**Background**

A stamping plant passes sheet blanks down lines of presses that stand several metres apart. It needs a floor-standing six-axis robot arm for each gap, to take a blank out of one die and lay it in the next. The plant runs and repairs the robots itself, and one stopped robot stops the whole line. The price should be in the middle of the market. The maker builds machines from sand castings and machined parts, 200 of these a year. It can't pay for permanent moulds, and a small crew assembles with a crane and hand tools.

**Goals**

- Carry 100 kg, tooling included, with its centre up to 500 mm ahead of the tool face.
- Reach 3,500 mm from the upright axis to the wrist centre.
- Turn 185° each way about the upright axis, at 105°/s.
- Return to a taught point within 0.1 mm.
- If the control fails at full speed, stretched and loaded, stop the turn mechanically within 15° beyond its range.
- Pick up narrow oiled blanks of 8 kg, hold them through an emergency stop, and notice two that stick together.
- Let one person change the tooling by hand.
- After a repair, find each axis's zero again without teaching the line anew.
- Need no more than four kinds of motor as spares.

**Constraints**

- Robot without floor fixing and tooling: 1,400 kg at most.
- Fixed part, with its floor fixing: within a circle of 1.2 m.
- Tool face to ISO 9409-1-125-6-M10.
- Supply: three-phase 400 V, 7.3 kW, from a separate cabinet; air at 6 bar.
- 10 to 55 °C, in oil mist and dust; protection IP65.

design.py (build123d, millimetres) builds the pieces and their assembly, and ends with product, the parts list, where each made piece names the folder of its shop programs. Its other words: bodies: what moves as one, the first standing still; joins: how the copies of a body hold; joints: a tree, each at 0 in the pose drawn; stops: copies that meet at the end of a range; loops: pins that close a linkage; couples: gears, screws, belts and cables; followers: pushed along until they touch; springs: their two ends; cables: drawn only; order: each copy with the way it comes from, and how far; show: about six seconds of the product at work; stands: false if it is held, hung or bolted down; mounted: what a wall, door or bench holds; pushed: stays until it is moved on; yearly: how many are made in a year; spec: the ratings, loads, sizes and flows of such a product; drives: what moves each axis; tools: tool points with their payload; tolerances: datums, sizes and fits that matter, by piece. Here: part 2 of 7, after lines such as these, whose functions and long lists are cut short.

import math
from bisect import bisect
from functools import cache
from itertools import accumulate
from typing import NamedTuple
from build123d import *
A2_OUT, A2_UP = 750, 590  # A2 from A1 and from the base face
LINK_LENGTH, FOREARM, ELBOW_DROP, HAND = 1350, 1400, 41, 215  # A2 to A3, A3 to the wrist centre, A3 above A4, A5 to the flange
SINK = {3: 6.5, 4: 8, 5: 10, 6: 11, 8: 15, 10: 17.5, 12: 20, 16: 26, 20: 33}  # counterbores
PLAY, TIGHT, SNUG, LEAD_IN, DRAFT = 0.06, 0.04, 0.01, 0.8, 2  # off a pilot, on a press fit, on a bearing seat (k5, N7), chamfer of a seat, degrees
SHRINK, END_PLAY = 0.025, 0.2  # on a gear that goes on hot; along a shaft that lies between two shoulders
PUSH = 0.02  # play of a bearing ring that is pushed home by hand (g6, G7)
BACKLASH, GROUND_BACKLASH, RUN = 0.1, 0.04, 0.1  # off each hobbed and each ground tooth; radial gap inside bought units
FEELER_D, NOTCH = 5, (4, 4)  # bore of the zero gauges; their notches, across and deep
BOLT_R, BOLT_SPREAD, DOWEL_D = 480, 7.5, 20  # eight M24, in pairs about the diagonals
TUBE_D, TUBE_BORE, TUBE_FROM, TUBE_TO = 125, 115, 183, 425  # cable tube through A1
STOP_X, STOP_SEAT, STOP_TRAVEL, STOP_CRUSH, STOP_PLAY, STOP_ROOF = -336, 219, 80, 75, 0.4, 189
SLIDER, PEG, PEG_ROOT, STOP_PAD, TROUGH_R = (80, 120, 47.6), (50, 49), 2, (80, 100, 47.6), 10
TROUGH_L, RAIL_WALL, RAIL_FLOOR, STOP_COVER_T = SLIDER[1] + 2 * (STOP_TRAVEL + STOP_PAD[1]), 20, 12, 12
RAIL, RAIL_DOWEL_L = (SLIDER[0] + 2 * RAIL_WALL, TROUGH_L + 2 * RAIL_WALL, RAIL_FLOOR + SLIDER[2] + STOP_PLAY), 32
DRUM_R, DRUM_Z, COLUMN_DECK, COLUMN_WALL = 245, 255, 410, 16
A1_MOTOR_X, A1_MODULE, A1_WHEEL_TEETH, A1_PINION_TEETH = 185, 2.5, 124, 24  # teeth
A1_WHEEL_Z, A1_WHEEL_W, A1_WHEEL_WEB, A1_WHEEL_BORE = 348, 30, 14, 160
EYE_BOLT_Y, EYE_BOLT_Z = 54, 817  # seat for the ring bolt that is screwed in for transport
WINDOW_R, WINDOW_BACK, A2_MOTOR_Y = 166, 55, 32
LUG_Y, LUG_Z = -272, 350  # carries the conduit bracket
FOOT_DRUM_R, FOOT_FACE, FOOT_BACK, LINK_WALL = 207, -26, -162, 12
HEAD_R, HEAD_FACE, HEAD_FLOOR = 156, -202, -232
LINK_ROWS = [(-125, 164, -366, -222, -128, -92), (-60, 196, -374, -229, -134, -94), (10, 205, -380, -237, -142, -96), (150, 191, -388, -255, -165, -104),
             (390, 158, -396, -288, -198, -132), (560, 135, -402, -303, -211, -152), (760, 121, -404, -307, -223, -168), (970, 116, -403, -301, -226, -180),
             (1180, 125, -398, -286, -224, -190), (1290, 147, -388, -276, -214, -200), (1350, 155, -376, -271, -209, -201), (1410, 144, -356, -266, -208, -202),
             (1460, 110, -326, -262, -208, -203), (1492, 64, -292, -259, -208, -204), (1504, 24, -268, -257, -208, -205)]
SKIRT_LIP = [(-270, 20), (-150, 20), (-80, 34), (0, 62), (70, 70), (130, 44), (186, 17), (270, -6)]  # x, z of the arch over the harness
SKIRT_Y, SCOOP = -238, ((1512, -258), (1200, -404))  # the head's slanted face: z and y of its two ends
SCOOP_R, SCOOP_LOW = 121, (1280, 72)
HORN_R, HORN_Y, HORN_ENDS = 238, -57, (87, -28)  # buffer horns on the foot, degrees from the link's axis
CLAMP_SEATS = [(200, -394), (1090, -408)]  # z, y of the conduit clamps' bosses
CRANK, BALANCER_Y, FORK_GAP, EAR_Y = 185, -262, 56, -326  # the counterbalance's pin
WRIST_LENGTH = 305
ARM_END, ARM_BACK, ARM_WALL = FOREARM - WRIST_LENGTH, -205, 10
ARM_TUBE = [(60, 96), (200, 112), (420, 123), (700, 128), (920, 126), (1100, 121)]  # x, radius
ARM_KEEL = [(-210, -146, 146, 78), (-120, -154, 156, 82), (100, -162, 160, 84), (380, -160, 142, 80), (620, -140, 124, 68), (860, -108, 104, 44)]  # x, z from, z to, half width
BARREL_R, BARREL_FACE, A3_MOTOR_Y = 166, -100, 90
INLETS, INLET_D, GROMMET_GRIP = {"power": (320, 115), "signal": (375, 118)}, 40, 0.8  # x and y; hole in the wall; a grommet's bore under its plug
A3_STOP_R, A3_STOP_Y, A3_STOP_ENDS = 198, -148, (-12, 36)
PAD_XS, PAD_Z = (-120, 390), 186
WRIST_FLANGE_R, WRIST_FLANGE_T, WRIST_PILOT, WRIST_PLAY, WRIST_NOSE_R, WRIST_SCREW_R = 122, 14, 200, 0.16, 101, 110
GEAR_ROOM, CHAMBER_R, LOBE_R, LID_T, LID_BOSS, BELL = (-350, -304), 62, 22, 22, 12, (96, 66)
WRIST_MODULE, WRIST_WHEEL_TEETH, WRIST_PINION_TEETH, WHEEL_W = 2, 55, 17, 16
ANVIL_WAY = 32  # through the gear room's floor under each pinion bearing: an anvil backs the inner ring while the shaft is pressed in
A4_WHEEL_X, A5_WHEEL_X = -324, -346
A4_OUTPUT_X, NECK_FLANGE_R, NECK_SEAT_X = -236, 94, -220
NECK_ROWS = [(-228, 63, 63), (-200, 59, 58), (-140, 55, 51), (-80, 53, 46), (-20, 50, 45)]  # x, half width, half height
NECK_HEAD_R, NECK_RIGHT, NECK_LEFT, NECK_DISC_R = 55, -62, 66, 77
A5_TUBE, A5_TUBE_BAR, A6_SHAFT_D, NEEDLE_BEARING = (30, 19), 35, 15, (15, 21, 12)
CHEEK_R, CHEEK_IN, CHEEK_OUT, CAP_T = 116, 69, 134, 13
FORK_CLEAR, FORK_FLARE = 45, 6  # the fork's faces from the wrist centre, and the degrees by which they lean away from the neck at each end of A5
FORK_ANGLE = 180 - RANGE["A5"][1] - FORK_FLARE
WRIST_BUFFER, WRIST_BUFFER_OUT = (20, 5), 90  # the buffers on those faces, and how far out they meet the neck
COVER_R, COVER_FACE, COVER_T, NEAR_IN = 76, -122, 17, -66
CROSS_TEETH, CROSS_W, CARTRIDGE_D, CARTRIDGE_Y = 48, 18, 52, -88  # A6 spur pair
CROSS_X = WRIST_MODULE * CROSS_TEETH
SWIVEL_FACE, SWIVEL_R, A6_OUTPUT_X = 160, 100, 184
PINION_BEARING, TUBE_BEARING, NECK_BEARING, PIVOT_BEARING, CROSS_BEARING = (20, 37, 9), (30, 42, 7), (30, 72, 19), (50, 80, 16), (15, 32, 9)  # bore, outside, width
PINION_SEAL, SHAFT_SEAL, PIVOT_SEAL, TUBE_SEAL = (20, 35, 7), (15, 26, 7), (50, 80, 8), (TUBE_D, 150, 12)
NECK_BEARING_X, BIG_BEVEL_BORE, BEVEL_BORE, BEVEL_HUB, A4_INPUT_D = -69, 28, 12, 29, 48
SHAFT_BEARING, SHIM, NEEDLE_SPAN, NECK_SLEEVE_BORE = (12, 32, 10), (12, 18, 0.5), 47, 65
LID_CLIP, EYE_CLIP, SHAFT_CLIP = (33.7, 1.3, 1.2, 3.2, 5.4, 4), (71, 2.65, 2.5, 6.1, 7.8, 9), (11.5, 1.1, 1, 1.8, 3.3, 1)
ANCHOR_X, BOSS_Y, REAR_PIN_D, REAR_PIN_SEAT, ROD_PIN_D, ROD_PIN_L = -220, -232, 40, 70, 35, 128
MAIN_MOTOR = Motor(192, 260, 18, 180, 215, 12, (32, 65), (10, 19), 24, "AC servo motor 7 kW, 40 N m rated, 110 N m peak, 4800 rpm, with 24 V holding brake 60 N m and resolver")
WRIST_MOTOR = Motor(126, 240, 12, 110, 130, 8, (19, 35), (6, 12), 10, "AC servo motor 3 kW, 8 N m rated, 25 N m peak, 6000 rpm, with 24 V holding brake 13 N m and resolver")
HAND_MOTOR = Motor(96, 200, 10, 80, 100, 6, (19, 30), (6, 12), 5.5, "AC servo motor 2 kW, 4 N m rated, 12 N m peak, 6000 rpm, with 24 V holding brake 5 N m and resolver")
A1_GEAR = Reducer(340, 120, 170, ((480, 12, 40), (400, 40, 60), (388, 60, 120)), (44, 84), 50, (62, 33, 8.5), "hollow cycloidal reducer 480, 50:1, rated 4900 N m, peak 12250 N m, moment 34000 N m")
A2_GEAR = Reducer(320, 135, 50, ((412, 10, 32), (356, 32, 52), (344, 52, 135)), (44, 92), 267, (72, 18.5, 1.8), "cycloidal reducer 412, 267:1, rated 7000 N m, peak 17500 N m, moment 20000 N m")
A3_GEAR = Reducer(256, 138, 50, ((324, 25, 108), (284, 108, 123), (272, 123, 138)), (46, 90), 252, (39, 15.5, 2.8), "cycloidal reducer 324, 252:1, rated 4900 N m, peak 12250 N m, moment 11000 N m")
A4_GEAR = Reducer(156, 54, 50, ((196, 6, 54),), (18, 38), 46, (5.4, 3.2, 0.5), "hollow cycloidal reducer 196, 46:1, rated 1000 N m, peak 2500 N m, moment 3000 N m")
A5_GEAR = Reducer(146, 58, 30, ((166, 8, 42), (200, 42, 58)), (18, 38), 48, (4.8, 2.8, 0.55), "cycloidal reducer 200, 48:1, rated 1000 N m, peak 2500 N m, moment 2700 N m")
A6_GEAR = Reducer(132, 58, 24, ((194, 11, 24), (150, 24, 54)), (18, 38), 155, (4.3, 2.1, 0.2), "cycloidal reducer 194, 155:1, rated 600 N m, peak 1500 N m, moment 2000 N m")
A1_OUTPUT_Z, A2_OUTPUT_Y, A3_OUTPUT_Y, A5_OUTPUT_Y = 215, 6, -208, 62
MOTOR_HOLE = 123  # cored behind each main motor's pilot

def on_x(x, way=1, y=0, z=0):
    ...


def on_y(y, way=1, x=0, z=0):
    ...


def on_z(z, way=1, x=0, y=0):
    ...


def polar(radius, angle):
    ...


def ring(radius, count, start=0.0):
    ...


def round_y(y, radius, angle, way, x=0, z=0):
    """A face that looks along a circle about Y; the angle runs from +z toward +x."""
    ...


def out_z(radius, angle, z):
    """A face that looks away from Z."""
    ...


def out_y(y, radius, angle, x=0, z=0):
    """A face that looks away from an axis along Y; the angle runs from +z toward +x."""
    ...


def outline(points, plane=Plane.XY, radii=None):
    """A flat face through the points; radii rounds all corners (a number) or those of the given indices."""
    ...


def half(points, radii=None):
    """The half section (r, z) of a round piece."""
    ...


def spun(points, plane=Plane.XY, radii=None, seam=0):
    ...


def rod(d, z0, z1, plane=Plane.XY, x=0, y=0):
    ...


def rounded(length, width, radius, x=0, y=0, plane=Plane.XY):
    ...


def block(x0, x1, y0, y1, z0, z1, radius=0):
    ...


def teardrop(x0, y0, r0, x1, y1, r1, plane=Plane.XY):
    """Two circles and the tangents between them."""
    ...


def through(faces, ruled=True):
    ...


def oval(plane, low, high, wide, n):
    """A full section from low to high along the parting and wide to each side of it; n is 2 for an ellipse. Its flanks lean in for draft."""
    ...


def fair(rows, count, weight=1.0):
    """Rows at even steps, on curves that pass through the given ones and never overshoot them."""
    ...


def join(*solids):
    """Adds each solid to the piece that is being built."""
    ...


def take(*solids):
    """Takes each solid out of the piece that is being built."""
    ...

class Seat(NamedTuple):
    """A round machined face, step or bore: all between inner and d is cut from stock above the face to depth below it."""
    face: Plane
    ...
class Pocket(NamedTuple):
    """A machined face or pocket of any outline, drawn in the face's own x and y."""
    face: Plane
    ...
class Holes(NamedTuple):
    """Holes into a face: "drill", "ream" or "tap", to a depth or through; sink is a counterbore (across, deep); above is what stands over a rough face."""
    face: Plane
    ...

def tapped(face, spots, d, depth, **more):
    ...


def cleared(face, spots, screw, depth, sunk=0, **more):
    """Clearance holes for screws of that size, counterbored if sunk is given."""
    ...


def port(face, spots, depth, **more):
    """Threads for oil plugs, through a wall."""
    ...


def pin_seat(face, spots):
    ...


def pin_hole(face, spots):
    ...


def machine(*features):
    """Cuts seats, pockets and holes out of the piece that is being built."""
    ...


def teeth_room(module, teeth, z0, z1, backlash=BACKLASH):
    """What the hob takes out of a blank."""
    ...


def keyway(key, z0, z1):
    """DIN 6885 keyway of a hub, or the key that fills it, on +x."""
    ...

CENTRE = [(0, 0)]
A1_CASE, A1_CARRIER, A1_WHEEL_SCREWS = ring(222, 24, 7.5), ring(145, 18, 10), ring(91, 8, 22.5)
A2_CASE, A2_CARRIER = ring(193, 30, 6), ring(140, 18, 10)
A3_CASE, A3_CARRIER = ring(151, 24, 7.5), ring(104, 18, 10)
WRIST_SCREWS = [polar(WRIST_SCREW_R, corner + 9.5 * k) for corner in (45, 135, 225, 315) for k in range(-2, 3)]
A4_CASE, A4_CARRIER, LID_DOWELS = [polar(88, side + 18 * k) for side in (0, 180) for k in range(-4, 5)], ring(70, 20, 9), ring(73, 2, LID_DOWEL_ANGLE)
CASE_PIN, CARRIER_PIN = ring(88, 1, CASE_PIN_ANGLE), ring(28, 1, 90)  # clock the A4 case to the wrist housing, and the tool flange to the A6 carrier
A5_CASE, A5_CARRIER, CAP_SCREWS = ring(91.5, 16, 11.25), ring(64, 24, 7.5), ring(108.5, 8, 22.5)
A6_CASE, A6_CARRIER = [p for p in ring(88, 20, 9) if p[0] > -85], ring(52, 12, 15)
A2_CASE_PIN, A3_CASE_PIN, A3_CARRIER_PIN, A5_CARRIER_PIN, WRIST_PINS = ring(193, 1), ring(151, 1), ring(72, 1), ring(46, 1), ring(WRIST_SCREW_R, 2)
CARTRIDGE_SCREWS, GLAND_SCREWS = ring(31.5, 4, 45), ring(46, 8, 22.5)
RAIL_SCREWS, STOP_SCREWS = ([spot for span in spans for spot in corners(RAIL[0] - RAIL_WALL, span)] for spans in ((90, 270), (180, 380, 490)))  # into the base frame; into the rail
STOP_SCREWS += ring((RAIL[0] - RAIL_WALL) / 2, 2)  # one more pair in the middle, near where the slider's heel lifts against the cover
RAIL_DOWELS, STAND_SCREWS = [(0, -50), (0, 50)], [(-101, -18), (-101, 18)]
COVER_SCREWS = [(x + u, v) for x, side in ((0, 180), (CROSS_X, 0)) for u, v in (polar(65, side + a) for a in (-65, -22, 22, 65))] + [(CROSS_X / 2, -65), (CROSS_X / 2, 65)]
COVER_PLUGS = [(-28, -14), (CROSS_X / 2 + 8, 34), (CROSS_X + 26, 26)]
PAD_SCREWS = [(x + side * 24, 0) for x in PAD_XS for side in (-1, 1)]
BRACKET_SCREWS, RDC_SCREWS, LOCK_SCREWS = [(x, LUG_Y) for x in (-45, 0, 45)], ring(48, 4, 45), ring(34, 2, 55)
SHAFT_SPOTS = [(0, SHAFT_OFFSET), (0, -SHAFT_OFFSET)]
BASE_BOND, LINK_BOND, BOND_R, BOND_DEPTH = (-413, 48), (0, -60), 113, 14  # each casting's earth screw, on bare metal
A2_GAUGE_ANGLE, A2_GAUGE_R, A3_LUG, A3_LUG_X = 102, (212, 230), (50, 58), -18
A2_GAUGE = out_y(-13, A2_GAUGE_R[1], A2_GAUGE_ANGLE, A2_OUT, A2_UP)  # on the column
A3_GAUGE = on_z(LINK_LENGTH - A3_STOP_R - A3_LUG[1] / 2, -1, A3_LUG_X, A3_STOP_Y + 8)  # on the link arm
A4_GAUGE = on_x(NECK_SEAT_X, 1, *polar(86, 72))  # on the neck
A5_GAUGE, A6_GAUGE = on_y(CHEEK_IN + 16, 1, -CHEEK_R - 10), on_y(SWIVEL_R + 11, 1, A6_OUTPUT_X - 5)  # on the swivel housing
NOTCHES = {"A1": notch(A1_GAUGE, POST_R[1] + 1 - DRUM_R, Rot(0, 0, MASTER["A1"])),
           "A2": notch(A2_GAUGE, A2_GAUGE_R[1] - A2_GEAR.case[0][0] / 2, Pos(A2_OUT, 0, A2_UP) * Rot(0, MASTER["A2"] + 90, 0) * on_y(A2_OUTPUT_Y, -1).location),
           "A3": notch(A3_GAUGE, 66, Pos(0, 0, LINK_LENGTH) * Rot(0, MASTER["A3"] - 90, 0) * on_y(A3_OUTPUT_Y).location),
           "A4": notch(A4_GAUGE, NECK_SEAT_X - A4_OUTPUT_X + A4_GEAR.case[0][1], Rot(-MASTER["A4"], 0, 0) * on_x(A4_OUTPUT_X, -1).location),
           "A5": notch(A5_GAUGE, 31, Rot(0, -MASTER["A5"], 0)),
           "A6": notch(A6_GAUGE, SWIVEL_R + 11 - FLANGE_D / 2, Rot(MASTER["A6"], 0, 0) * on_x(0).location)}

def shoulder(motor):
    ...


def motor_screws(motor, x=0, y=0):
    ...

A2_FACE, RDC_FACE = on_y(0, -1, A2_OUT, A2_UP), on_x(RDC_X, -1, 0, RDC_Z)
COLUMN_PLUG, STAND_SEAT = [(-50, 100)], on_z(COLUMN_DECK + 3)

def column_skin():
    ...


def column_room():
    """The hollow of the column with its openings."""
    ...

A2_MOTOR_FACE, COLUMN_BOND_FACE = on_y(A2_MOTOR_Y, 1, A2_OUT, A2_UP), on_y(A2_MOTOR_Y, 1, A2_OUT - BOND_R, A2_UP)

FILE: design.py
COLUMN_CUTS = [Seat(on_z(DRUM_Z, -1), 2 * DRUM_R + 4, inner=390, stock=6.2),
               Seat(on_z(DRUM_Z, -1), A1_GEAR.case[1][0], 22, 370, fit=True),
               Seat(on_z(DRUM_Z, -1), 30, 44, spots=ring(DRUM_R + 5, 12)),
               Pocket(on_z(COLUMN_DECK), rounded(MAIN_MOTOR.square + 6, MAIN_MOTOR.square + 6, 30, A1_MOTOR_X), stock=3.2),
               Seat(on_z(COLUMN_DECK, 1, A1_MOTOR_X), MAIN_MOTOR.pilot, 5, MOTOR_HOLE - 10, fit=True),
               Seat(on_z(COLUMN_DECK + 3), TUBE_SEAL[1], TUBE_SEAL[2] + 2, 110, fit=True),
               Pocket(on_z(LUG_Z), rounded(190, 70, 12, 0, LUG_Y - 11), stock=8),
               Seat(A2_FACE, 360, inner=316, stock=5.4),
               Seat(A2_FACE, A2_GEAR.carrier, A2_OUTPUT_Y, 118, 6, True),
               Seat(A2_FACE, A2_GEAR.case[0][0] + 6, 11, 358, 6),
               Seat(on_y(BOSS_Y, -1, ANCHOR_X, A2_UP), 120, stock=4),
               Seat(on_y(BOSS_Y, -1, ANCHOR_X, A2_UP), REAR_PIN_D, REAR_PIN_SEAT, fit=True),
               Seat(A2_MOTOR_FACE, 276, inner=100, stock=4),
               Seat(A2_MOTOR_FACE, MAIN_MOTOR.pilot, 5, MOTOR_HOLE - 10, fit=True),
               Seat(on_z(EYE_BOLT_Z, 1, A2_OUT, EYE_BOLT_Y), 40, stock=5)]
COLUMN_HOLES = [tapped(on_z(DRUM_Z, -1), A1_CASE, 16, 31),
                tapped(on_z(COLUMN_DECK), motor_screws(MAIN_MOTOR, A1_MOTOR_X)[::3], 12, 20),
                tapped(on_z(COLUMN_DECK), motor_screws(MAIN_MOTOR, A1_MOTOR_X)[1:3], 12, 23, through=True),
                tapped(on_z(LUG_Z), BRACKET_SCREWS, 12, 23),
                cleared(A2_MOTOR_FACE.offset(3), A2_CARRIER, 16, A2_MOTOR_Y, 3.2),
                tapped(A2_MOTOR_FACE, motor_screws(MAIN_MOTOR), 12, A2_MOTOR_Y - A2_OUTPUT_Y + 1, through=True),
                tapped(on_z(EYE_BOLT_Z, 1, A2_OUT, EYE_BOLT_Y), CENTRE, 16, 28),
                tapped(on_y(BOSS_Y + REAR_PIN_SEAT, -1, ANCHOR_X, A2_UP), CENTRE, 12, 26),
                tapped(RDC_FACE, RDC_SCREWS, 6, 14),
                tapped(A2_GAUGE, CENTRE, 10, A2_GAUGE_R[1] - A2_GAUGE_R[0], through=True),
                NOTCHES["A1"],
                tapped(COLUMN_BOND_FACE, CENTRE, 8, BOND_DEPTH),
                tapped(STAND_SEAT, STAND_SCREWS, 10, 15),
                port(on_z(COLUMN_DECK + 3), COLUMN_PLUG, 26)]


def make_column():
    with BuildPart() as column:
        join(column_skin())
        take(column_room())
        machine(*COLUMN_CUTS, *COLUMN_HOLES)
    return column.part


# ================================================================ link arm: ductile iron, parted at x = 0
FOOT_SEAT, HEAD_SEAT, EAR_FACE = on_y(FOOT_FACE), on_y(HEAD_FACE, 1, 0, LINK_LENGTH), on_y(EAR_Y, -1, -CRANK)
A2_BUFFERS = [round_y(HORN_Y, HORN_R, angle, way) for angle, way in zip(HORN_ENDS, (1, -1))]
LINK_PLUGS = [out_y(-126, FOOT_DRUM_R, angle) for angle in (-55, 180)]  # filler and drain of the A2 gear's oil room


def link_section(z, deep, ridge, crease, edge, inner):
    """A flat front and back between a full outer and a shallow inner arch."""
    shoulder = crease + 0.66 * (ridge - crease)
    return Face(Wire([Edge.make_spline([Vector(-deep, crease, z), Vector(-0.68 * deep, shoulder, z), Vector(0, ridge, z), Vector(0.68 * deep, shoulder, z), Vector(deep, crease, z)], parameters=[0, 1, 2, 3, 4]),
                      Edge.make_line((deep, crease, z), (deep, edge, z)),
                      Edge.make_spline([Vector(deep, edge, z), Vector(0, inner, z), Vector(-deep, edge, z)], parameters=[0, 1, 2]),
                      Edge.make_line((-deep, edge, z), (-deep, crease, z))]))


def horn(end, tail):
    """A rib on the foot that swells toward its buffer."""
    sections = []
    for k in range(7):
        share = k / 6
        place = round_y(HORN_Y, FOOT_DRUM_R - 6, tail + (end - tail) * share, 1)
        sections.append(Face(Wire.make_ellipse(16 + 50 * share**0.9, 13 + 17 * share**0.5, Plane(place.origin, x_dir=place.y_dir, z_dir=place.z_dir))))
    return through(sections, ruled=False)


def foot_drum():
    return spun([(0, 18), (FOOT_DRUM_R, 3), (FOOT_DRUM_R, FOOT_BACK - FOOT_FACE), (166, FOOT_BACK - FOOT_FACE), (160, FOOT_BACK - FOOT_FACE - 7), (0, FOOT_BACK - FOOT_FACE - 7)], FOOT_SEAT, {2: 6})


@cache
def link_skin():
    (z0, y0), (z1, y1) = SCOOP
    slope = (y1 - y0) / (z1 - z0)
    with BuildPart() as link:
        join(through([link_section(*row) for row in fair(LINK_ROWS, 44)], ruled=False))
        lip = Wire([Edge.make_spline([Vector(x, -450, z) for x, z in SKIRT_LIP]), *Wire.make_polygon([(x, -450, z) for x, z in (SKIRT_LIP[-1], (270, -200), (-270, -200), SKIRT_LIP[0])], close=False).edges()])
        take(Solid.extrude(Face(lip), (0, 450 + SKIRT_Y, 0)))
        take(Solid.extrude(outline([(SKIRT_Y - 20, 22), (FOOT_BACK + 3, -104), (FOOT_BACK + 3, -200), (SKIRT_Y - 20, -200)], on_x(-270)), (540, 0, 0)) & block(-300, 300, -300, 0, -200, 4))
        take(through([outline([(-200, y + 7), (0, y), (200, y + 7), (200, y - 200), (-200, y - 200)], on_z(z)) for z, y in ((z0, y0), (z1 - 60, y1 - 60 * slope))]))
        join(foot_drum(), horn(HORN_ENDS[0], 22), horn(HORN_ENDS[1], 30))
        join(Solid.extrude(outline([polar(200, -42), polar(232, -33), polar(200, -24)], on_y(FOOT_BACK + 16, -1), {1: 5}), (0, -14, 0)))  # casting locators
        join(spun([(0, 0), (16, 0), (7, 26), (0, 27)], on_z(LINK_LENGTH + HEAD_R - 12, 1, 0, -250)))
        join(spun([(0, 22), (142, 3), (146, -24), (0, -24)], HEAD_SEAT))
        join(through([rounded(A3_LUG[0] - less, A3_LUG[1] - less, 8, A3_LUG_X, LINK_LENGTH - A3_STOP_R, on_y(y, -1)) for y, less in ((-215, 0), (A3_STOP_Y + 22, 0.01))]))  # lug that meets the A3 buffers
        join(*(spun([(0, -30), (30, -30), (24, 3), (0, 6)], on_y(y, -1, 0, z)) for z, y in CLAMP_SEATS))
        join(Solid.extrude(teardrop(-CRANK, 0, 52, -118, 78, 50, on_y(BALANCER_Y - 20, -1)), (0, EAR_Y - 3 - BALANCER_Y + 20, 0)))
        join(rod(96, BALANCER_Y + 20, FOOT_BACK + 30, on_y(0, 1, -CRANK)))
        take(Solid.extrude(rounded(220, 200, 30, -CRANK - 45, -28, on_y(BALANCER_Y + FORK_GAP / 2, -1)), (0, -FORK_GAP, 0)))
    return link.part


@cache
def link_room():
    """The hollow of the link arm, open at the skirt and the scoop."""
    rows = [(z, deep - LINK_WALL, ridge + LINK_WALL, crease + 3, edge - 9, inner - LINK_WALL) for z, deep, ridge, crease, edge, inner in LINK_ROWS[2:-5]]
    with BuildPart() as room:
        join(through([link_section(*row) for row in fair(rows, 24)], ruled=False))
        join(Solid.extrude(outline([(FOOT_BACK, 24), (SKIRT_Y + 12, 24), (SKIRT_Y + 12, 0), (FOOT_BACK, -80)], on_x(-128)), (304, 0, 0)))
        take(rod(2 * FOOT_DRUM_R + 1, FOOT_BACK - 8, 0, on_y(0)), rod(100, -400, 0, on_y(0, 1, -CRANK)), rod(310, HEAD_FLOOR - 3, -150, on_y(0, 1, 0, LINK_LENGTH)))
        take(block(-300, 80 - CRANK, BALANCER_Y - 40, BALANCER_Y + 42, -100, 88), *(rod(52, -20, 30, on_y(y, 1, 0, z)) for z, y in CLAMP_SEATS))
        take(Solid.extrude(teardrop(-CRANK, 0, 53, -118, 78, 51, on_y(BALANCER_Y - FORK_GAP / 2 + 1, -1)), (0, -60, 0)))
        join(scoop(-HEAD_FLOOR + 2.5, 420))
    return room.part


def scoop(inside, outside):
    return through([teardrop(0, LINK_LENGTH, SCOOP_R, 0, *SCOOP_LOW, on_y(-y, -1)) for y in (inside, outside)])


def foot_room():
    return spun([(0, 40), (175, 40), (175, FOOT_BACK - FOOT_FACE + 18), (0, FOOT_BACK - FOOT_FACE + 18)], FOOT_SEAT, {2: 6})


HEAD_INSIDE = on_y(HEAD_FLOOR, -1, 0, LINK_LENGTH)
LINK_CUTS = [Seat(FOOT_SEAT, 2 * FOOT_DRUM_R + 8, inner=340, stock=10),
             Seat(FOOT_SEAT, A2_GEAR.case[1][0], 22, 330, fit=True),
             Seat(HEAD_SEAT, 2 * HEAD_R + 16, inner=240, stock=18),
             Seat(HEAD_SEAT, A3_GEAR.carrier, HEAD_FACE - A3_OUTPUT_Y, 0, 23, True),
             Seat(HEAD_INSIDE, 30, stock=4, spots=[LINK_BOND]),
             Seat(EAR_FACE, 96, stock=24),
             Seat(EAR_FACE, ROD_PIN_D, ROD_PIN_L, fit=True),
             *(Seat(on_y(y, -1, 0, z), 56, stock=7) for z, y in CLAMP_SEATS)]
LINK_HOLES = [tapped(FOOT_SEAT, A2_CASE, 12, 26),
              cleared(HEAD_INSIDE.offset(2.5), A3_CARRIER, 16, 27, 2.5),
              pin_seat(FOOT_SEAT, A2_CASE_PIN),
              pin_seat(on_y(A3_OUTPUT_Y, 1, 0, LINK_LENGTH), A3_CARRIER_PIN),
              tapped(EAR_FACE, LOCK_SCREWS, 8, 18),
              tapped(HEAD_INSIDE, [LINK_BOND], 8, BOND_DEPTH),
              *(tapped(on_y(y, -1, 0, z), CENTRE, 12, 19) for z, y in CLAMP_SEATS),
              *(port(face, CENTRE, 33) for face in LINK_PLUGS),
              *(tapped(face, CENTRE, 10, 18) for face in A2_BUFFERS),
              Holes(A3_GAUGE, CENTRE, FEELER_D + 1.5, A3_LUG[1], through=True),
              tapped(A3_GAUGE, CENTRE, 10, 12)]


def make_link_arm():
    with BuildPart() as link:
        join(link_skin())
        take(link_room(), foot_room())
        machine(*LINK_CUTS, *LINK_HOLES)
    return link.part


# ================================================================ arm: aluminium, parted at y = 0; its origin lies on A4, under A3
BARREL_SEAT, A3_MOTOR_FACE = on_y(BARREL_FACE, -1, 0, ELBOW_DROP), on_y(A3_MOTOR_Y, 1, 0, ELBOW_DROP)
ARM_FRONT, ARM_REAR, ARM_INLETS = on_x(ARM_END), on_x(ARM_BACK, -1), {kind: on_y(y, 1, x) for kind, (x, y) in INLETS.items()}
A3_BUFFERS = [Plane(face.origin + face.z_dir * 0.6, z_dir=face.z_dir - Vector(0, 0.018, 0))  # square to the rib's drafted ends
              for face in (round_y(A3_STOP_Y, A3_STOP_R, 90 - angle, way, 0, ELBOW_DROP) for angle, way in zip(A3_STOP_ENDS, (1, -1)))]


def arm_tube(rows, wall=0.0):
    points = [Vector(r - wall, 0, x) for x, r in rows]
    rim = Wire([Edge.make_spline(points), *Wire.make_polygon([points[-1], (0, 0, rows[-1][0]), (0, 0, rows[0][0]), points[0]], close=False).edges()])
    return Solid.revolve(Face(rim), 360, Axis.Z).moved(Plane((0, 0, 0), x_dir=(0, 0, -1), z_dir=(1, 0, 0)).location)


def arm_keel(rows, wall=0.0):
    return through([oval(Plane((x, 0, 0), x_dir=(0, 0, 1), z_dir=(1, 0, 0)), low + wall, high - wall, wide - wall, 4.5) for x, low, high, wide in fair(rows, 12)], ruled=False)

def stop_rib(y, inset):
    (a0, a1), turn = A3_STOP_ENDS, math.degrees(inset / A3_STOP_R)
    spots = [(175 + inset, a0 + turn), (226 - inset, a0 + turn), (232 - inset, (a0 + a1) / 2), (226 - inset, a1 - turn), (175 + inset, a1 - turn), (175 + inset, (a0 + a1) / 2)]
    return outline([polar(r, a) for r, a in spots], on_y(y, -1, 0, ELBOW_DROP), {0: 4, 1: 8, 2: 150, 3: 8, 4: 4})


@cache
def arm_skin():
    with BuildPart() as arm:
        join(arm_tube(ARM_TUBE), arm_keel(ARM_KEEL))
        join(spun([(0, BARREL_FACE - 3), (BARREL_R - 2, BARREL_FACE - 3), (BARREL_R + 1, 0), (158, 52), (130, A3_MOTOR_Y + 3), (0, A3_MOTOR_Y + 3)], on_y(0, 1, 0, ELBOW_DROP), {3: 40}))
        join(through([stop_rib(1, -3), stop_rib(A3_STOP_Y - 25, 0)]))
        join(*(through([oval(on_z(z, 1, x), -long, long, wide, 4) for z, long, wide in ((110, 56, 34), (PAD_Z + 5, 42, 20))]) for x in PAD_XS))
    return arm.part


@cache
def arm_room():
    """The hollow of the arm, open at both ends and toward the A3 reducer and its motor."""
    with BuildPart() as room:
        join(arm_tube([(235, 104), *ARM_TUBE[2:-1], (ARM_END - 34, 122.5)], ARM_WALL), arm_keel([(ARM_BACK + 26, -149, 150, 79), *ARM_KEEL[1:]], ARM_WALL))
        take(rod(2 * BARREL_R - 4, BARREL_FACE - 10, BARREL_FACE + 46, on_y(0, 1, 0, ELBOW_DROP)))  # rim for the reducer's screws
        join(rod(WRIST_PILOT - 6, -60, 30, ARM_FRONT))
        join(spun([(0, BARREL_FACE - 20), (139, BARREL_FACE - 20), (139, 40), (112, A3_MOTOR_Y - 20), (0, A3_MOTOR_Y - 20)], on_y(0, 1, 0, ELBOW_DROP)))
        join(rod(MOTOR_HOLE, -30, 20, A3_MOTOR_FACE), *(rod(WRIST_MOTOR.pilot - 7, -40, 30, ARM_REAR, *spot) for spot in SHAFT_SPOTS))
    return room.part


ARM_CUTS = [Seat(ARM_FRONT, 2 * WRIST_FLANGE_R + 10, inner=184, stock=10),
            Seat(ARM_FRONT, WRIST_PILOT, 36, 170, fit=True),
            Pocket(ARM_REAR, rounded(190, 330, 20), stock=8),
            Seat(ARM_REAR, WRIST_MOTOR.pilot, 5, 76, fit=True, spots=SHAFT_SPOTS),
            Seat(BARREL_SEAT, 2 * BARREL_R, inner=266, stock=12),
            Seat(BARREL_SEAT, A3_GEAR.case[1][0], 17, 256, fit=True),
            Seat(A3_MOTOR_FACE, 276, inner=100, stock=24),
            Seat(A3_MOTOR_FACE, MAIN_MOTOR.pilot, 5, MOTOR_HOLE - 10, fit=True),
            *(seat for face in ARM_INLETS.values() for seat in (Seat(face, INLET_D + 10, stock=6), Seat(face, INLET_D, 14))),
            *(Seat(on_z(PAD_Z, 1, x), 92, stock=6) for x in PAD_XS)]
ARM_HOLES = [tapped(ARM_FRONT, WRIST_SCREWS, 10, 26),
             tapped(ARM_REAR, [p for spot in SHAFT_SPOTS for p in motor_screws(WRIST_MOTOR, *spot)], 8, 20),
             tapped(BARREL_SEAT, A3_CASE, 12, 30),
             pin_seat(BARREL_SEAT, A3_CASE_PIN),
             pin_seat(ARM_FRONT, WRIST_PINS),
             tapped(A3_MOTOR_FACE, motor_screws(MAIN_MOTOR), 12, 21, through=True),
             tapped(on_z(PAD_Z), PAD_SCREWS, 10, 23),
             *(tapped(face, CENTRE, 10, 18, above=2) for face in A3_BUFFERS),
             tapped(A3_MOTOR_FACE, [(BOND_R, 0)], 8, BOND_DEPTH)]


def make_arm():
    with BuildPart() as arm:
        join(arm_skin())
        take(arm_room())
        machine(*ARM_CUTS, *ARM_HOLES)
    return arm.part


# ================================================================ wrist neck and swivel housing: ductile iron, parted at z = 0
NECK_BACK, NECK_DISC, NECK_PIVOT = on_x(A4_OUTPUT_X - 4, -1), on_y(NECK_LEFT), on_y(NECK_RIGHT, -1)
NECK_PLUG = Plane((-192, *polar(61, 140)), x_dir=(1, 0, 0), z_dir=(0, *polar(1, 140)))


@cache
def neck_skin():
    with BuildPart() as neck:
        join(through([oval(on_x(x), -wide, wide, high, 2) for x, wide, high in fair(NECK_ROWS, 9)], ruled=False))
        join(spun([(0, A4_OUTPUT_X - 12), (NECK_FLANGE_R, A4_OUTPUT_X - 6), (NECK_FLANGE_R, NECK_SEAT_X + 1), (40, NECK_SEAT_X + 8), (0, NECK_SEAT_X + 8)], on_x(0)))
        join(spun([(0, NECK_RIGHT - 10), (NECK_HEAD_R, NECK_RIGHT - 2), (NECK_HEAD_R, 36), (NECK_DISC_R, 44), (NECK_DISC_R, NECK_LEFT + 2), (0, NECK_LEFT + 13)], on_y(0), {2: 8, 3: 4}))
        join(through([teardrop(0, 0, 12 + more, 18, 0, 6 + more, NECK_PLUG.offset(-low)) for low, more in ((0, 0), (16, 21))]))  # boss for the oil plug
    return neck.part


@cache
def neck_room():
    with BuildPart() as room:
        join(spun([(0, -280), (44, -280), (44, -190), (38, -110), (38, -82), (33.5, -78), (33.5, 0), (0, 0)], on_x(0)), rod(69, -100, 110, on_y(0)))
    return room.part


NECK_CUTS = [Seat(NECK_BACK, 2 * NECK_FLANGE_R + 8, inner=150, stock=10),
             Seat(NECK_BACK, A4_GEAR.carrier, 4, 70, 10, True),
             Seat(NECK_DISC, 2 * NECK_DISC_R + 8, inner=140, stock=5),
             Seat(NECK_DISC, A5_GEAR.carrier, NECK_LEFT - A5_OUTPUT_Y, 50, 10, True),
             Seat(NECK_PIVOT, 2 * NECK_HEAD_R + 8, inner=50, stock=7),
             Seat(NECK_PIVOT, PIVOT_BEARING[1] - SNUG, PIVOT_SEAL[2] + PIVOT_BEARING[2], 50, fit=True)]
NECK_BEARING_SEAT = Seat(on_x(NECK_BEARING_X - 13, -1), NECK_BEARING[1] - SNUG, NECK_BEARING[2] + 13, 60)
NECK_SCREW_SEAT = Seat(on_x(NECK_SEAT_X), 2 * NECK_FLANGE_R + 8, inner=126.4, stock=10)
NECK_HOLES = [cleared(on_x(A4_OUTPUT_X, -1), A4_CARRIER, 8, 17),
              tapped(on_y(A5_OUTPUT_Y), A5_CARRIER, 8, 15),
              tapped(on_x(A4_OUTPUT_X - 4, -1, A4_GAUGE.origin.Y, A4_GAUGE.origin.Z), CENTRE, 10, NECK_SEAT_X - A4_OUTPUT_X + 4, through=True),
              NOTCHES["A5"],
              port(NECK_PLUG, CENTRE, 20),
              pin_seat(on_y(A5_OUTPUT_Y), A5_CARRIER_PIN)]


def make_wrist_neck():
    with BuildPart() as neck:
        join(neck_skin())
        take(neck_room())
        machine(*NECK_CUTS, NECK_BEARING_SEAT, NECK_SCREW_SEAT, *NECK_HOLES)
    return neck.part


CHEEK_FACE, COVER_SEAT, SWIVEL_FRONT = on_y(CHEEK_OUT), on_y(COVER_FACE, -1), on_x(SWIVEL_FACE)
CROSS_SPOTS = [(0, 0), (CROSS_X, 0)]
SWIVEL_PLUG, A6_LUG_END = on_z(COVER_R, 1, CROSS_X - 12, COVER_FACE + 18), A6_GAUGE.origin.X + 8
A5_BUFFERS = [Plane(Rot(0, -side * FORK_ANGLE, 0) * on_z(-side * FORK_CLEAR, side, WRIST_BUFFER_OUT).location) for side in (1, -1)]


def fork_gap():
    """The room between the cheeks in which the neck swings."""
    (c, s), clear, far = polar(1, FORK_ANGLE), FORK_CLEAR, 190
    x, z = clear * s + far * c, far * s - clear * c
    with BuildPart() as gap:
        join(Solid.extrude(outline([(clear / s, 0), (x, z), (-135, z), (-135, -z), (x, -z)], on_y(CHEEK_IN, -1)), (0, NEAR_IN - CHEEK_IN, 0)))
        join(spun([(0, NEAR_IN), (NECK_HEAD_R + 8, NEAR_IN), (NECK_HEAD_R + 8, 30), (NECK_DISC_R + 3, 39), (NECK_DISC_R + 3, CHEEK_IN), (0, CHEEK_IN)], on_y(0)))
    return gap.part


def gauge_boss(x0, x1, y0, y1):
    """Drafted both ways from the parting."""
    return through([rounded(x1 - x0 - less, y1 - y0 - less, 2, (x0 + x1) / 2, (y0 + y1) / 2, on_z(z)) for z, less in ((-11, 1), (0, 0), (11, 1))])


@cache
def swivel_skin():
    with BuildPart() as swivel:
        join(spun([(0, CHEEK_IN - 6), (CHEEK_R, CHEEK_IN - 6), (CHEEK_R, CHEEK_OUT + 2), (0, CHEEK_OUT + 12)], on_y(0)))
        join(Solid.extrude(teardrop(CROSS_X, 0, COVER_R, 0, 0, COVER_R, on_y(NEAR_IN + 4, -1)), (0, COVER_FACE - 3 - NEAR_IN - 4, 0)))
        join(spun([(0, 40), (74, 40), (84, 100), (SWIVEL_R, SWIVEL_FACE - 26), (SWIVEL_R, SWIVEL_FACE + 2), (0, SWIVEL_FACE + 16)], on_x(0), {2: 60, 3: 20}))
        take(fork_gap())
        join(gauge_boss(-CHEEK_R - 20, 8 - CHEEK_R, CHEEK_IN + 1, A5_GAUGE.origin.Y), gauge_boss(SWIVEL_FACE - 22, A6_LUG_END + 2, SWIVEL_R - 4, A6_GAUGE.origin.Y))
    return swivel.part


@cache
def swivel_room():
    with BuildPart() as room:
        join(rod(A5_GEAR.case[0][0] - 8, CHEEK_IN - 1, CHEEK_OUT + 30, on_y(0)))
        join(spun([(0, CROSS_X - 10), (14, CROSS_X - 10), (26, CROSS_X + 4), (26, 124.5), (72, 124.5), (72, SWIVEL_FACE + 40), (0, SWIVEL_FACE + 40)], on_x(0)))
        join(Solid.extrude(teardrop(CROSS_X, 0, 54, 0, 0, 54, on_y(CARTRIDGE_Y - 3, -1)), (0, -50, 0)))
        join(*(rod(CARTRIDGE_D - 6, CARTRIDGE_Y - 5, end, on_y(0), x) for x, end in ((0, NEAR_IN + 1), (CROSS_X, -8))))
    return room.part


SWIVEL_CUTS = [Seat(CHEEK_FACE, 2 * CHEEK_R + 8, inner=196, stock=7),
               Seat(CHEEK_FACE, A5_GEAR.case[1][0] + 3, CHEEK_OUT - A5_OUTPUT_Y - A5_GEAR.case[1][1], 150, 9),
               Seat(on_y(A5_OUTPUT_Y + A5_GEAR.case[1][1]), A5_GEAR.case[0][0], 35, 136, fit=True),
               Pocket(COVER_SEAT, teardrop(CROSS_X, 0, COVER_R + 5, 0, 0, COVER_R + 5), stock=4),
               Seat(on_y(CARTRIDGE_Y, -1), 82, inner=30, stock=4, spots=CROSS_SPOTS),
               Seat(on_y(CARTRIDGE_Y, -1), CARTRIDGE_D, 23, 30, fit=True),
               Seat(on_y(CARTRIDGE_Y, -1, CROSS_X), CARTRIDGE_D, 58, 30, fit=True),
               Seat(on_x(A6_LUG_END, 1, SWIVEL_R + 3), 32, stock=3),
               Seat(SWIVEL_FRONT, 2 * SWIVEL_R + 2, inner=136, stock=30),
               Seat(SWIVEL_FRONT, A6_GEAR.case[1][0], 32, 120, fit=True)]
SWIVEL_HOLES = [tapped(on_y(A5_OUTPUT_Y + A5_GEAR.case[1][1]), A5_CASE, 8, 17),
                tapped(CHEEK_FACE, CAP_SCREWS, 5, 12),
                tapped(COVER_SEAT, COVER_SCREWS, 6, 11),
                tapped(on_y(CARTRIDGE_Y, -1), [(x + u, v) for x, _ in CROSS_SPOTS for u, v in CARTRIDGE_SCREWS], 4, 10),
                tapped(SWIVEL_FRONT, A6_CASE, 8, 16),
                tapped(A5_GAUGE, CENTRE, 10, 15, through=True),
                tapped(A6_GAUGE, CENTRE, 10, 10.5, through=True),
                port(SWIVEL_PLUG, CENTRE, 22),
                *(tapped(face, CENTRE, 6, 11) for face in A5_BUFFERS)]


def make_swivel_housing():
    with BuildPart() as swivel:
        join(swivel_skin())
        take(swivel_room())
        machine(*SWIVEL_CUTS, *SWIVEL_HOLES)
    return swivel.part


# ================================================================ side cover of the wrist: aluminium, poured on its face
COVER_HOLES = [cleared(on_z(COVER_T + 0.5), COVER_SCREWS, 6, COVER_T + 1, 6),
               port(on_z(COVER_T), COVER_PLUGS, COVER_T)]


@cache
def cover_skin():
    with BuildPart() as cover:
        extrude(teardrop(CROSS_X, 0, COVER_R, 0, 0, COVER_R, on_z(-3)), COVER_T + 3, dir=(0, 0, 1), taper=DRAFT)
        fillet(cover.faces().sort_by(Axis.Z)[-1].edges(), 12)
    return cover.part


COVER_CUTS = [Pocket(on_z(0, -1), teardrop(CROSS_X, 0, COVER_R + 5, 0, 0, COVER_R + 5), stock=4)]


def make_side_cover():
    with BuildPart() as cover:
        join(cover_skin())
        machine(*COVER_CUTS, *COVER_HOLES)
    return cover.part


# ================================================================ turned pieces: half sections (r, z), a third number is a chamfer
def neck_of(thread, z, way):
    """A male thread's relief at the shoulder z; the thread lies toward way."""
    r, lead = thread[0] / 2, thread[1]
    return [(r - 0.8 * lead, z), (r - 0.8 * lead, z + way * 2 * lead), (r, z + way * 2 * lead)]


def groove(r, clip, z, way):
    """A circlip's groove in a wall of radius r, from z toward way."""
    return [(r, z), (clip[0] / 2, z), (clip[0] / 2, z + way * clip[1]), (r, z + way * clip[1])]


def blank(module, teeth):
    return module * (teeth / 2 + 1)


def turned(section, *features, less=()):
    with BuildPart() as piece:
        revolve(half(section), Axis.Z)
        take(*less)
        machine(*features)
    return piece.part


# ---------------------------------------------------------------- A1
# The A1 pair runs at 14 m/s and the A6 pair at 27 m/s: they are bought with ground flanks. The A4 and A5 pairs stay under 8 m/s, and are hobbed and hardened.
TUBE_SEAT = A1_OUTPUT_Z - TUBE_FROM
CABLE_TUBE = [(TUBE_BORE / 2, 0, 1), (TUBE_D / 2 + TIGHT, 0, 1), (TUBE_D / 2 + TIGHT, TUBE_SEAT), (TUBE_D / 2 + 4, TUBE_SEAT), (TUBE_D / 2 + 4, TUBE_SEAT + 6, 1), (TUBE_D / 2, TUBE_SEAT + 6),
              (TUBE_D / 2, TUBE_TO - TUBE_FROM, 1.5), (TUBE_BORE / 2, TUBE_TO - TUBE_FROM, 1.5)]
A1_WHEEL = [(A1_WHEEL_BORE / 2, 0, LEAD_IN), (blank(A1_MODULE, A1_WHEEL_TEETH), 0, 1), (blank(A1_MODULE, A1_WHEEL_TEETH), A1_WHEEL_W, 1), (140, A1_WHEEL_W, 1), (132, A1_WHEEL_WEB), (A1_WHEEL_BORE / 2, A1_WHEEL_WEB, LEAD_IN)]
A1_WHEEL_HOLES = [cleared(on_z(A1_WHEEL_WEB), A1_WHEEL_SCREWS, 8, A1_WHEEL_WEB)]
PINION_W, PINION_L, PINION_BORE = A1_WHEEL_W + 4, 54, MAIN_MOTOR.shaft[0] - SHRINK
A1_PINION = [(PINION_BORE / 2, 0, LEAD_IN), (blank(A1_MODULE, A1_PINION_TEETH), 0, 1), (blank(A1_MODULE, A1_PINION_TEETH), PINION_W, 1), (25, PINION_W), (25, PINION_L, 1), (PINION_BORE / 2, PINION_L, LEAD_IN)]


def hub_key(motor):
    return motor.key[0], motor.key[1] + 0.3


def make_cable_tube():
    return turned(CABLE_TUBE)


def make_a1_wheel():
    return turned(A1_WHEEL, *A1_WHEEL_HOLES, less=[teeth_room(A1_MODULE, A1_WHEEL_TEETH, -1, A1_WHEEL_W + 1, GROUND_BACKLASH)])


def make_a1_pinion():
    return turned(A1_PINION, less=[teeth_room(A1_MODULE, A1_PINION_TEETH, -1, PINION_W + 0.5, GROUND_BACKLASH), keyway(hub_key(MAIN_MOTOR), -1, PINION_L + 1)])


SLIDER_CUTS = [Seat(on_z(SLIDER[2]), math.ceil(math.hypot(*SLIDER[:2])) + 2, inner=PEG[0], stock=PEG[1], corner=PEG_ROOT)]
RAIL_CUTS = [Pocket(on_z(RAIL[2]), rounded(SLIDER[0] + STOP_PLAY, TROUGH_L, TROUGH_R), RAIL[2] - RAIL_FLOOR)]
# The two dowels take the pad's thrust into the base frame.
RAIL_HOLES = [cleared(on_z(RAIL[2]), RAIL_SCREWS, 10, RAIL[2]), tapped(on_z(RAIL[2]), STOP_SCREWS, 10, 22), Holes(on_z(RAIL_FLOOR), RAIL_DOWELS, DOWEL_D, RAIL_FLOOR, "ream", True)]


def make_stop_slider():
    with BuildPart() as slider:
        Box(*SLIDER[:2], SLIDER[2] + PEG[1], align=(Align.CENTER, Align.CENTER, Align.MIN))
        machine(*SLIDER_CUTS)
    return slider.part


def make_stop_rail():
    with BuildPart() as rail:
        Box(*RAIL, align=(Align.CENTER, Align.CENTER, Align.MIN))
        machine(*RAIL_CUTS, *RAIL_HOLES)
    return rail.part


# ---------------------------------------------------------------- wrist gearbox; z is the wrist's x
LID_FACE, HOUSING_FACE = GEAR_ROOM[0] - LID_T, A4_OUTPUT_X - A4_GEAR.length
BELL_FACE, SHAFT_END, TUBE_END = LID_FACE - BELL[1], LID_FACE - 37, GEAR_ROOM[0] - TUBE_BEARING[2]
BEVEL_SEAT = (BEVEL_BORE + TIGHT) / 2
WRIST_HOUSING = [(26, GEAR_ROOM[1]), (CHAMBER_R, GEAR_ROOM[1]), (CHAMBER_R, GEAR_ROOM[0], LEAD_IN), ((WRIST_PILOT - WRIST_PLAY) / 2, GEAR_ROOM[0], 2), ((WRIST_PILOT - WRIST_PLAY) / 2, -WRIST_LENGTH), (WRIST_FLANGE_R, -WRIST_LENGTH, 1), (WRIST_FLANGE_R, -287, 1.5), (112, -279),
                 (WRIST_NOSE_R, -275), (WRIST_NOSE_R, A4_OUTPUT_X - 8, 1), (A4_GEAR.case[0][0] / 2 + PLAY / 2, A4_OUTPUT_X - 8, LEAD_IN), (A4_GEAR.case[0][0] / 2 + PLAY / 2, HOUSING_FACE),
                 (80, HOUSING_FACE), (80, HOUSING_FACE - 1), (26, HOUSING_FACE - 1)]
GEAR_FACE, GEAR_FLOOR, WRIST_SCREW_SEAT = on_z(GEAR_ROOM[0], -1), on_z(GEAR_ROOM[1], -1), on_z(WRIST_FLANGE_T - WRIST_LENGTH)
HOUSING_CUTS = [Seat(GEAR_FACE, 2 * LOBE_R, GEAR_ROOM[1] - GEAR_ROOM[0], spots=SHAFT_SPOTS),
                Seat(GEAR_FLOOR, PINION_BEARING[1] - SNUG, PINION_BEARING[2], fit=True, spots=SHAFT_SPOTS),
                Seat(GEAR_FLOOR.offset(-PINION_BEARING[2]), ANVIL_WAY, HOUSING_FACE + 1 - GEAR_ROOM[1] - PINION_BEARING[2], spots=SHAFT_SPOTS),
                Seat(WRIST_SCREW_SEAT, SINK[10] - 0.5, stock=18, spots=WRIST_SCREWS)]
HOUSING_HOLES = [cleared(GEAR_FACE, A4_CASE, 8, HOUSING_FACE - GEAR_ROOM[0]), Holes(GEAR_FACE, [(x, -y) for x, y in LID_DOWELS], 6, 12, "ream"),
                 cleared(WRIST_SCREW_SEAT, WRIST_SCREWS, 10, WRIST_FLANGE_T), Holes(on_z(HOUSING_FACE), CASE_PIN, 6, 12, "ream"),
                 Holes(on_z(HOUSING_FACE - 1), ring(46, 4, 45), 12, HOUSING_FACE - 1 - GEAR_ROOM[1], through=True)]  # through these the A4 reducer shares the gear room's oil
HOUSING_PIN_HOLES = pin_hole(on_z(-WRIST_LENGTH, -1), WRIST_PINS)
# Filler, drain and level plug lie flush in the flange's rim. With the forearm level, the drain's way starts in the bottom of the lower lobe, and the oil stands 9 under the axis.
PORT_Z, PORT_ANGLE, PORT_R, LEVEL_ANGLE, LEVEL_R, SMALL_PLUG = -297, 80, 90.5, -9, 57, (10, 1, 8)  # the plugs' thread, pitch and length
HOUSING_PLUGS = [out_z(WRIST_FLANGE_R, angle, PORT_Z) for angle in (PORT_ANGLE, -PORT_ANGLE, LEVEL_ANGLE)]
LOBE_WAYS = Holes(GEAR_FACE, [polar(PORT_R, side * PORT_ANGLE) for side in (1, -1)], 6, PORT_Z + 1 - GEAR_ROOM[0], point=True)
HOUSING_WAYS = [*(Holes(face, CENTRE, 6, WRIST_FLANGE_R - PORT_R, point=True) for face in HOUSING_PLUGS[:2]), Holes(HOUSING_PLUGS[2], CENTRE, 7, WRIST_FLANGE_R - LEVEL_R, point=True),
                Holes(GEAR_FLOOR, [polar(LEVEL_R, -LEVEL_ANGLE)], 7, PORT_Z + 1 - GEAR_ROOM[1], point=True)]
HOUSING_PORTS = [tapped(face, CENTRE, SMALL_PLUG[0], SMALL_PLUG[2] + 3, pitch=SMALL_PLUG[1]) for face in HOUSING_PLUGS]
# The lid's boss holds the bearing that locates the A6 shaft both ways; the shims on its two sides are exchanged to set the mitre gears' mesh.
SHAFT_BEARING_X, BOSS_FACE, BOSS_BORE = (LID_FACE + 2 - SHAFT_BEARING[2], LID_FACE + 2), LID_FACE - LID_BOSS, (SHAFT_BEARING[1] + PUSH) / 2
SHAFT_SEAL_X, SHAFT_STEP, SHAFT_CLIP_X = SHAFT_BEARING_X[1] + 1, SHAFT_BEARING_X[1] + SHIM[2], SHAFT_BEARING_X[0] - SHIM[2]
WRIST_LID = [(10, SHAFT_SEAL_X + SHAFT_SEAL[2] + 0.3), (SHAFT_SEAL[1] / 2, SHAFT_SEAL_X + SHAFT_SEAL[2] + 0.3), (SHAFT_SEAL[1] / 2, SHAFT_BEARING_X[1], LEAD_IN), (BOSS_BORE, SHAFT_BEARING_X[1]),
             *groove(BOSS_BORE, LID_CLIP, SHAFT_BEARING_X[0], -1), (BOSS_BORE, BOSS_FACE, 0.5), (HAND_MOTOR.pilot / 2 - PLAY / 2, BOSS_FACE, LEAD_IN),
             (HAND_MOTOR.pilot / 2 - PLAY / 2, LID_FACE), (WRIST_PILOT / 2 - 2, LID_FACE, 2), (WRIST_PILOT / 2 - 2, GEAR_ROOM[0], 0.5), ((TUBE_BEARING[1] - SNUG) / 2, GEAR_ROOM[0], LEAD_IN),
             ((TUBE_BEARING[1] - SNUG) / 2, TUBE_END - 0.5), (19.25, TUBE_END - 0.5), (19.25, TUBE_END - 2), (10, TUBE_END - 2)]
LID_IN, LID_OUT = on_z(GEAR_ROOM[0]), on_z(LID_FACE, -1)
LID_CUTS = [Seat(LID_IN, PINION_BEARING[1] - SNUG, PINION_BEARING[2] + END_PLAY, fit=True, spots=SHAFT_SPOTS), Seat(LID_IN.offset(-PINION_BEARING[2]), 32, 7, spots=SHAFT_SPOTS),
            Seat(LID_OUT, PINION_SEAL[1], PINION_SEAL[2] + 0.3, fit=True, spots=SHAFT_SPOTS)]
LID_HOLES = [cleared(LID_OUT, A4_CASE, 8, LID_T), Holes(LID_IN, LID_DOWELS, 6, 11, "ream"), tapped(LID_OUT, motor_screws(HAND_MOTOR), 6, 16)]
BELL_CUTS = [Seat(on_z(BELL[1]), HAND_MOTOR.pilot, 30, fit=True), Seat(on_z(0, -1), HAND_MOTOR.pilot, BELL[1] - 29, fit=True)]
COUPLING_L, HUB_L, CLAMP_OFFSET, CLAMP_ZS = 46, 17, 14, (8.5, 37.5)  # the A6 coupling and its hubs; their clamp screws from its axis and from its rear end
DUCT_SCREW_ZS = (16, 58)  # from the lid
BELL_HOLES = [cleared(on_z(BELL[1]), motor_screws(HAND_MOTOR), 6, BELL[1]),
              tapped(on_x(BELL[0] / 2), [(0, z) for z in DUCT_SCREW_ZS], 5, (BELL[0] - HAND_MOTOR.pilot) / 2 + 0.5, through=True),
              Holes(on_x(BELL[0] / 2), [(CLAMP_OFFSET, BELL[1] - shoulder(HAND_MOTOR) - z) for z in CLAMP_ZS], 12, 15, through=True)]  # a key reaches each clamp screw
WHEEL_R, PINION_R = blank(WRIST_MODULE, WRIST_WHEEL_TEETH), blank(WRIST_MODULE, WRIST_PINION_TEETH)

A4_WHEEL = [(A4_INPUT_D / 2, 0, 0.5), (WHEEL_R, 0, LEAD_IN), (WHEEL_R, WHEEL_W, LEAD_IN), (A4_INPUT_D / 2, WHEEL_W, 0.5)]
A5_WHEEL = [(A5_TUBE[0] / 2, GEAR_ROOM[0] - A5_WHEEL_X, 0.3), (17, GEAR_ROOM[0] - A5_WHEEL_X), (17, 0), (WHEEL_R, 0, LEAD_IN), (WHEEL_R, WHEEL_W, LEAD_IN), (A5_TUBE[0] / 2, WHEEL_W, 0.5)]
TUBE_NOSE, BIG_BEVEL_BACK, BIG_BEVEL_SEAT = -BEVEL_HUB - 2, -NECK_BEARING_X - NECK_BEARING[2], (BIG_BEVEL_BORE + SHRINK) / 2
NEEDLE_XS, NEEDLE_R = (TUBE_NOSE - 1, TUBE_NOSE - 1 - NEEDLE_SPAN), NEEDLE_BEARING[1] / 2  # two bearings hold the A6 shaft straight behind its mitre gear
A5_DRIVE_TUBE = [(A5_TUBE[1] / 2, TUBE_END, 0.5), ((A5_TUBE[0] + SNUG) / 2, TUBE_END, 0.5), ((A5_TUBE[0] + SNUG) / 2, GEAR_ROOM[0] - 0.5), ((A5_TUBE[0] + SHRINK) / 2, GEAR_ROOM[0]), ((A5_TUBE[0] + SHRINK) / 2, A5_WHEEL_X + WHEEL_W),
                 (A5_TUBE_BAR / 2, A5_WHEEL_X + WHEEL_W, 0.3), (A5_TUBE_BAR / 2, NECK_BEARING_X, 0.3), ((A5_TUBE[0] + SNUG) / 2, NECK_BEARING_X), ((A5_TUBE[0] + SNUG) / 2, -BIG_BEVEL_BACK, 0.3),
                 (BIG_BEVEL_SEAT, -BIG_BEVEL_BACK), (BIG_BEVEL_SEAT, TUBE_NOSE, 0.5),
                 (NEEDLE_R, TUBE_NOSE, 0.5), (NEEDLE_R, NEEDLE_XS[1] - NEEDLE_BEARING[2]), (A5_TUBE[1] / 2, NEEDLE_XS[1] - NEEDLE_BEARING[2])]
A6_SHAFT_END = BELL_FACE + HAND_MOTOR.shaft[1] + 2
A6_JOURNAL, A6_TAIL = (SHAFT_BEARING[0] + SNUG) / 2, 11 / 2
A6_SHAFT = [(0, A6_SHAFT_END), (A6_TAIL, A6_SHAFT_END, 0.5), (A6_TAIL, BOSS_FACE), (A6_JOURNAL, BOSS_FACE), *groove(A6_JOURNAL, SHAFT_CLIP, SHAFT_CLIP_X, -1)[::-1], (A6_JOURNAL, SHAFT_STEP), (A6_SHAFT_D / 2, SHAFT_STEP, 0.5),
            (A6_SHAFT_D / 2, -BEVEL_HUB, 0.3), (BEVEL_SEAT, -BEVEL_HUB), (BEVEL_SEAT, -13, 0.5), (0, -13)]
# The sleeve stands between the neck's bearing and the A4 carrier, and takes the A5 mitre gear's thrust.
NECK_SLEEVE_R, NECK_SLEEVE_END = (NECK_BEARING[1] + SNUG) / 2, A4_OUTPUT_X + 0.1
NECK_SLEEVE = [(NECK_SLEEVE_BORE / 2, NECK_SLEEVE_END), (NECK_SLEEVE_R, NECK_SLEEVE_END, 0.5), (NECK_SLEEVE_R, NECK_BEARING_X, LEAD_IN), (NECK_SLEEVE_BORE / 2, NECK_BEARING_X)]
NECK_SLEEVE_HOLES = [Holes(out_z(NECK_SLEEVE_R, angle, NECK_PLUG.origin.X), CENTRE, 12, 5, through=True) for angle in (140, 320)]  # for the oil, and for a puller
SHAFT_KEY, KEY_DEPTH = (WRIST_MOTOR.key[0], 28), 3.5  # DIN 6885 A 6 x 6 x 28
KEY_SEAT = Plane((WRIST_MOTOR.shaft[0] / 2, 0, SHAFT_END + 17), x_dir=(0, 0, 1), z_dir=(1, 0, 0))
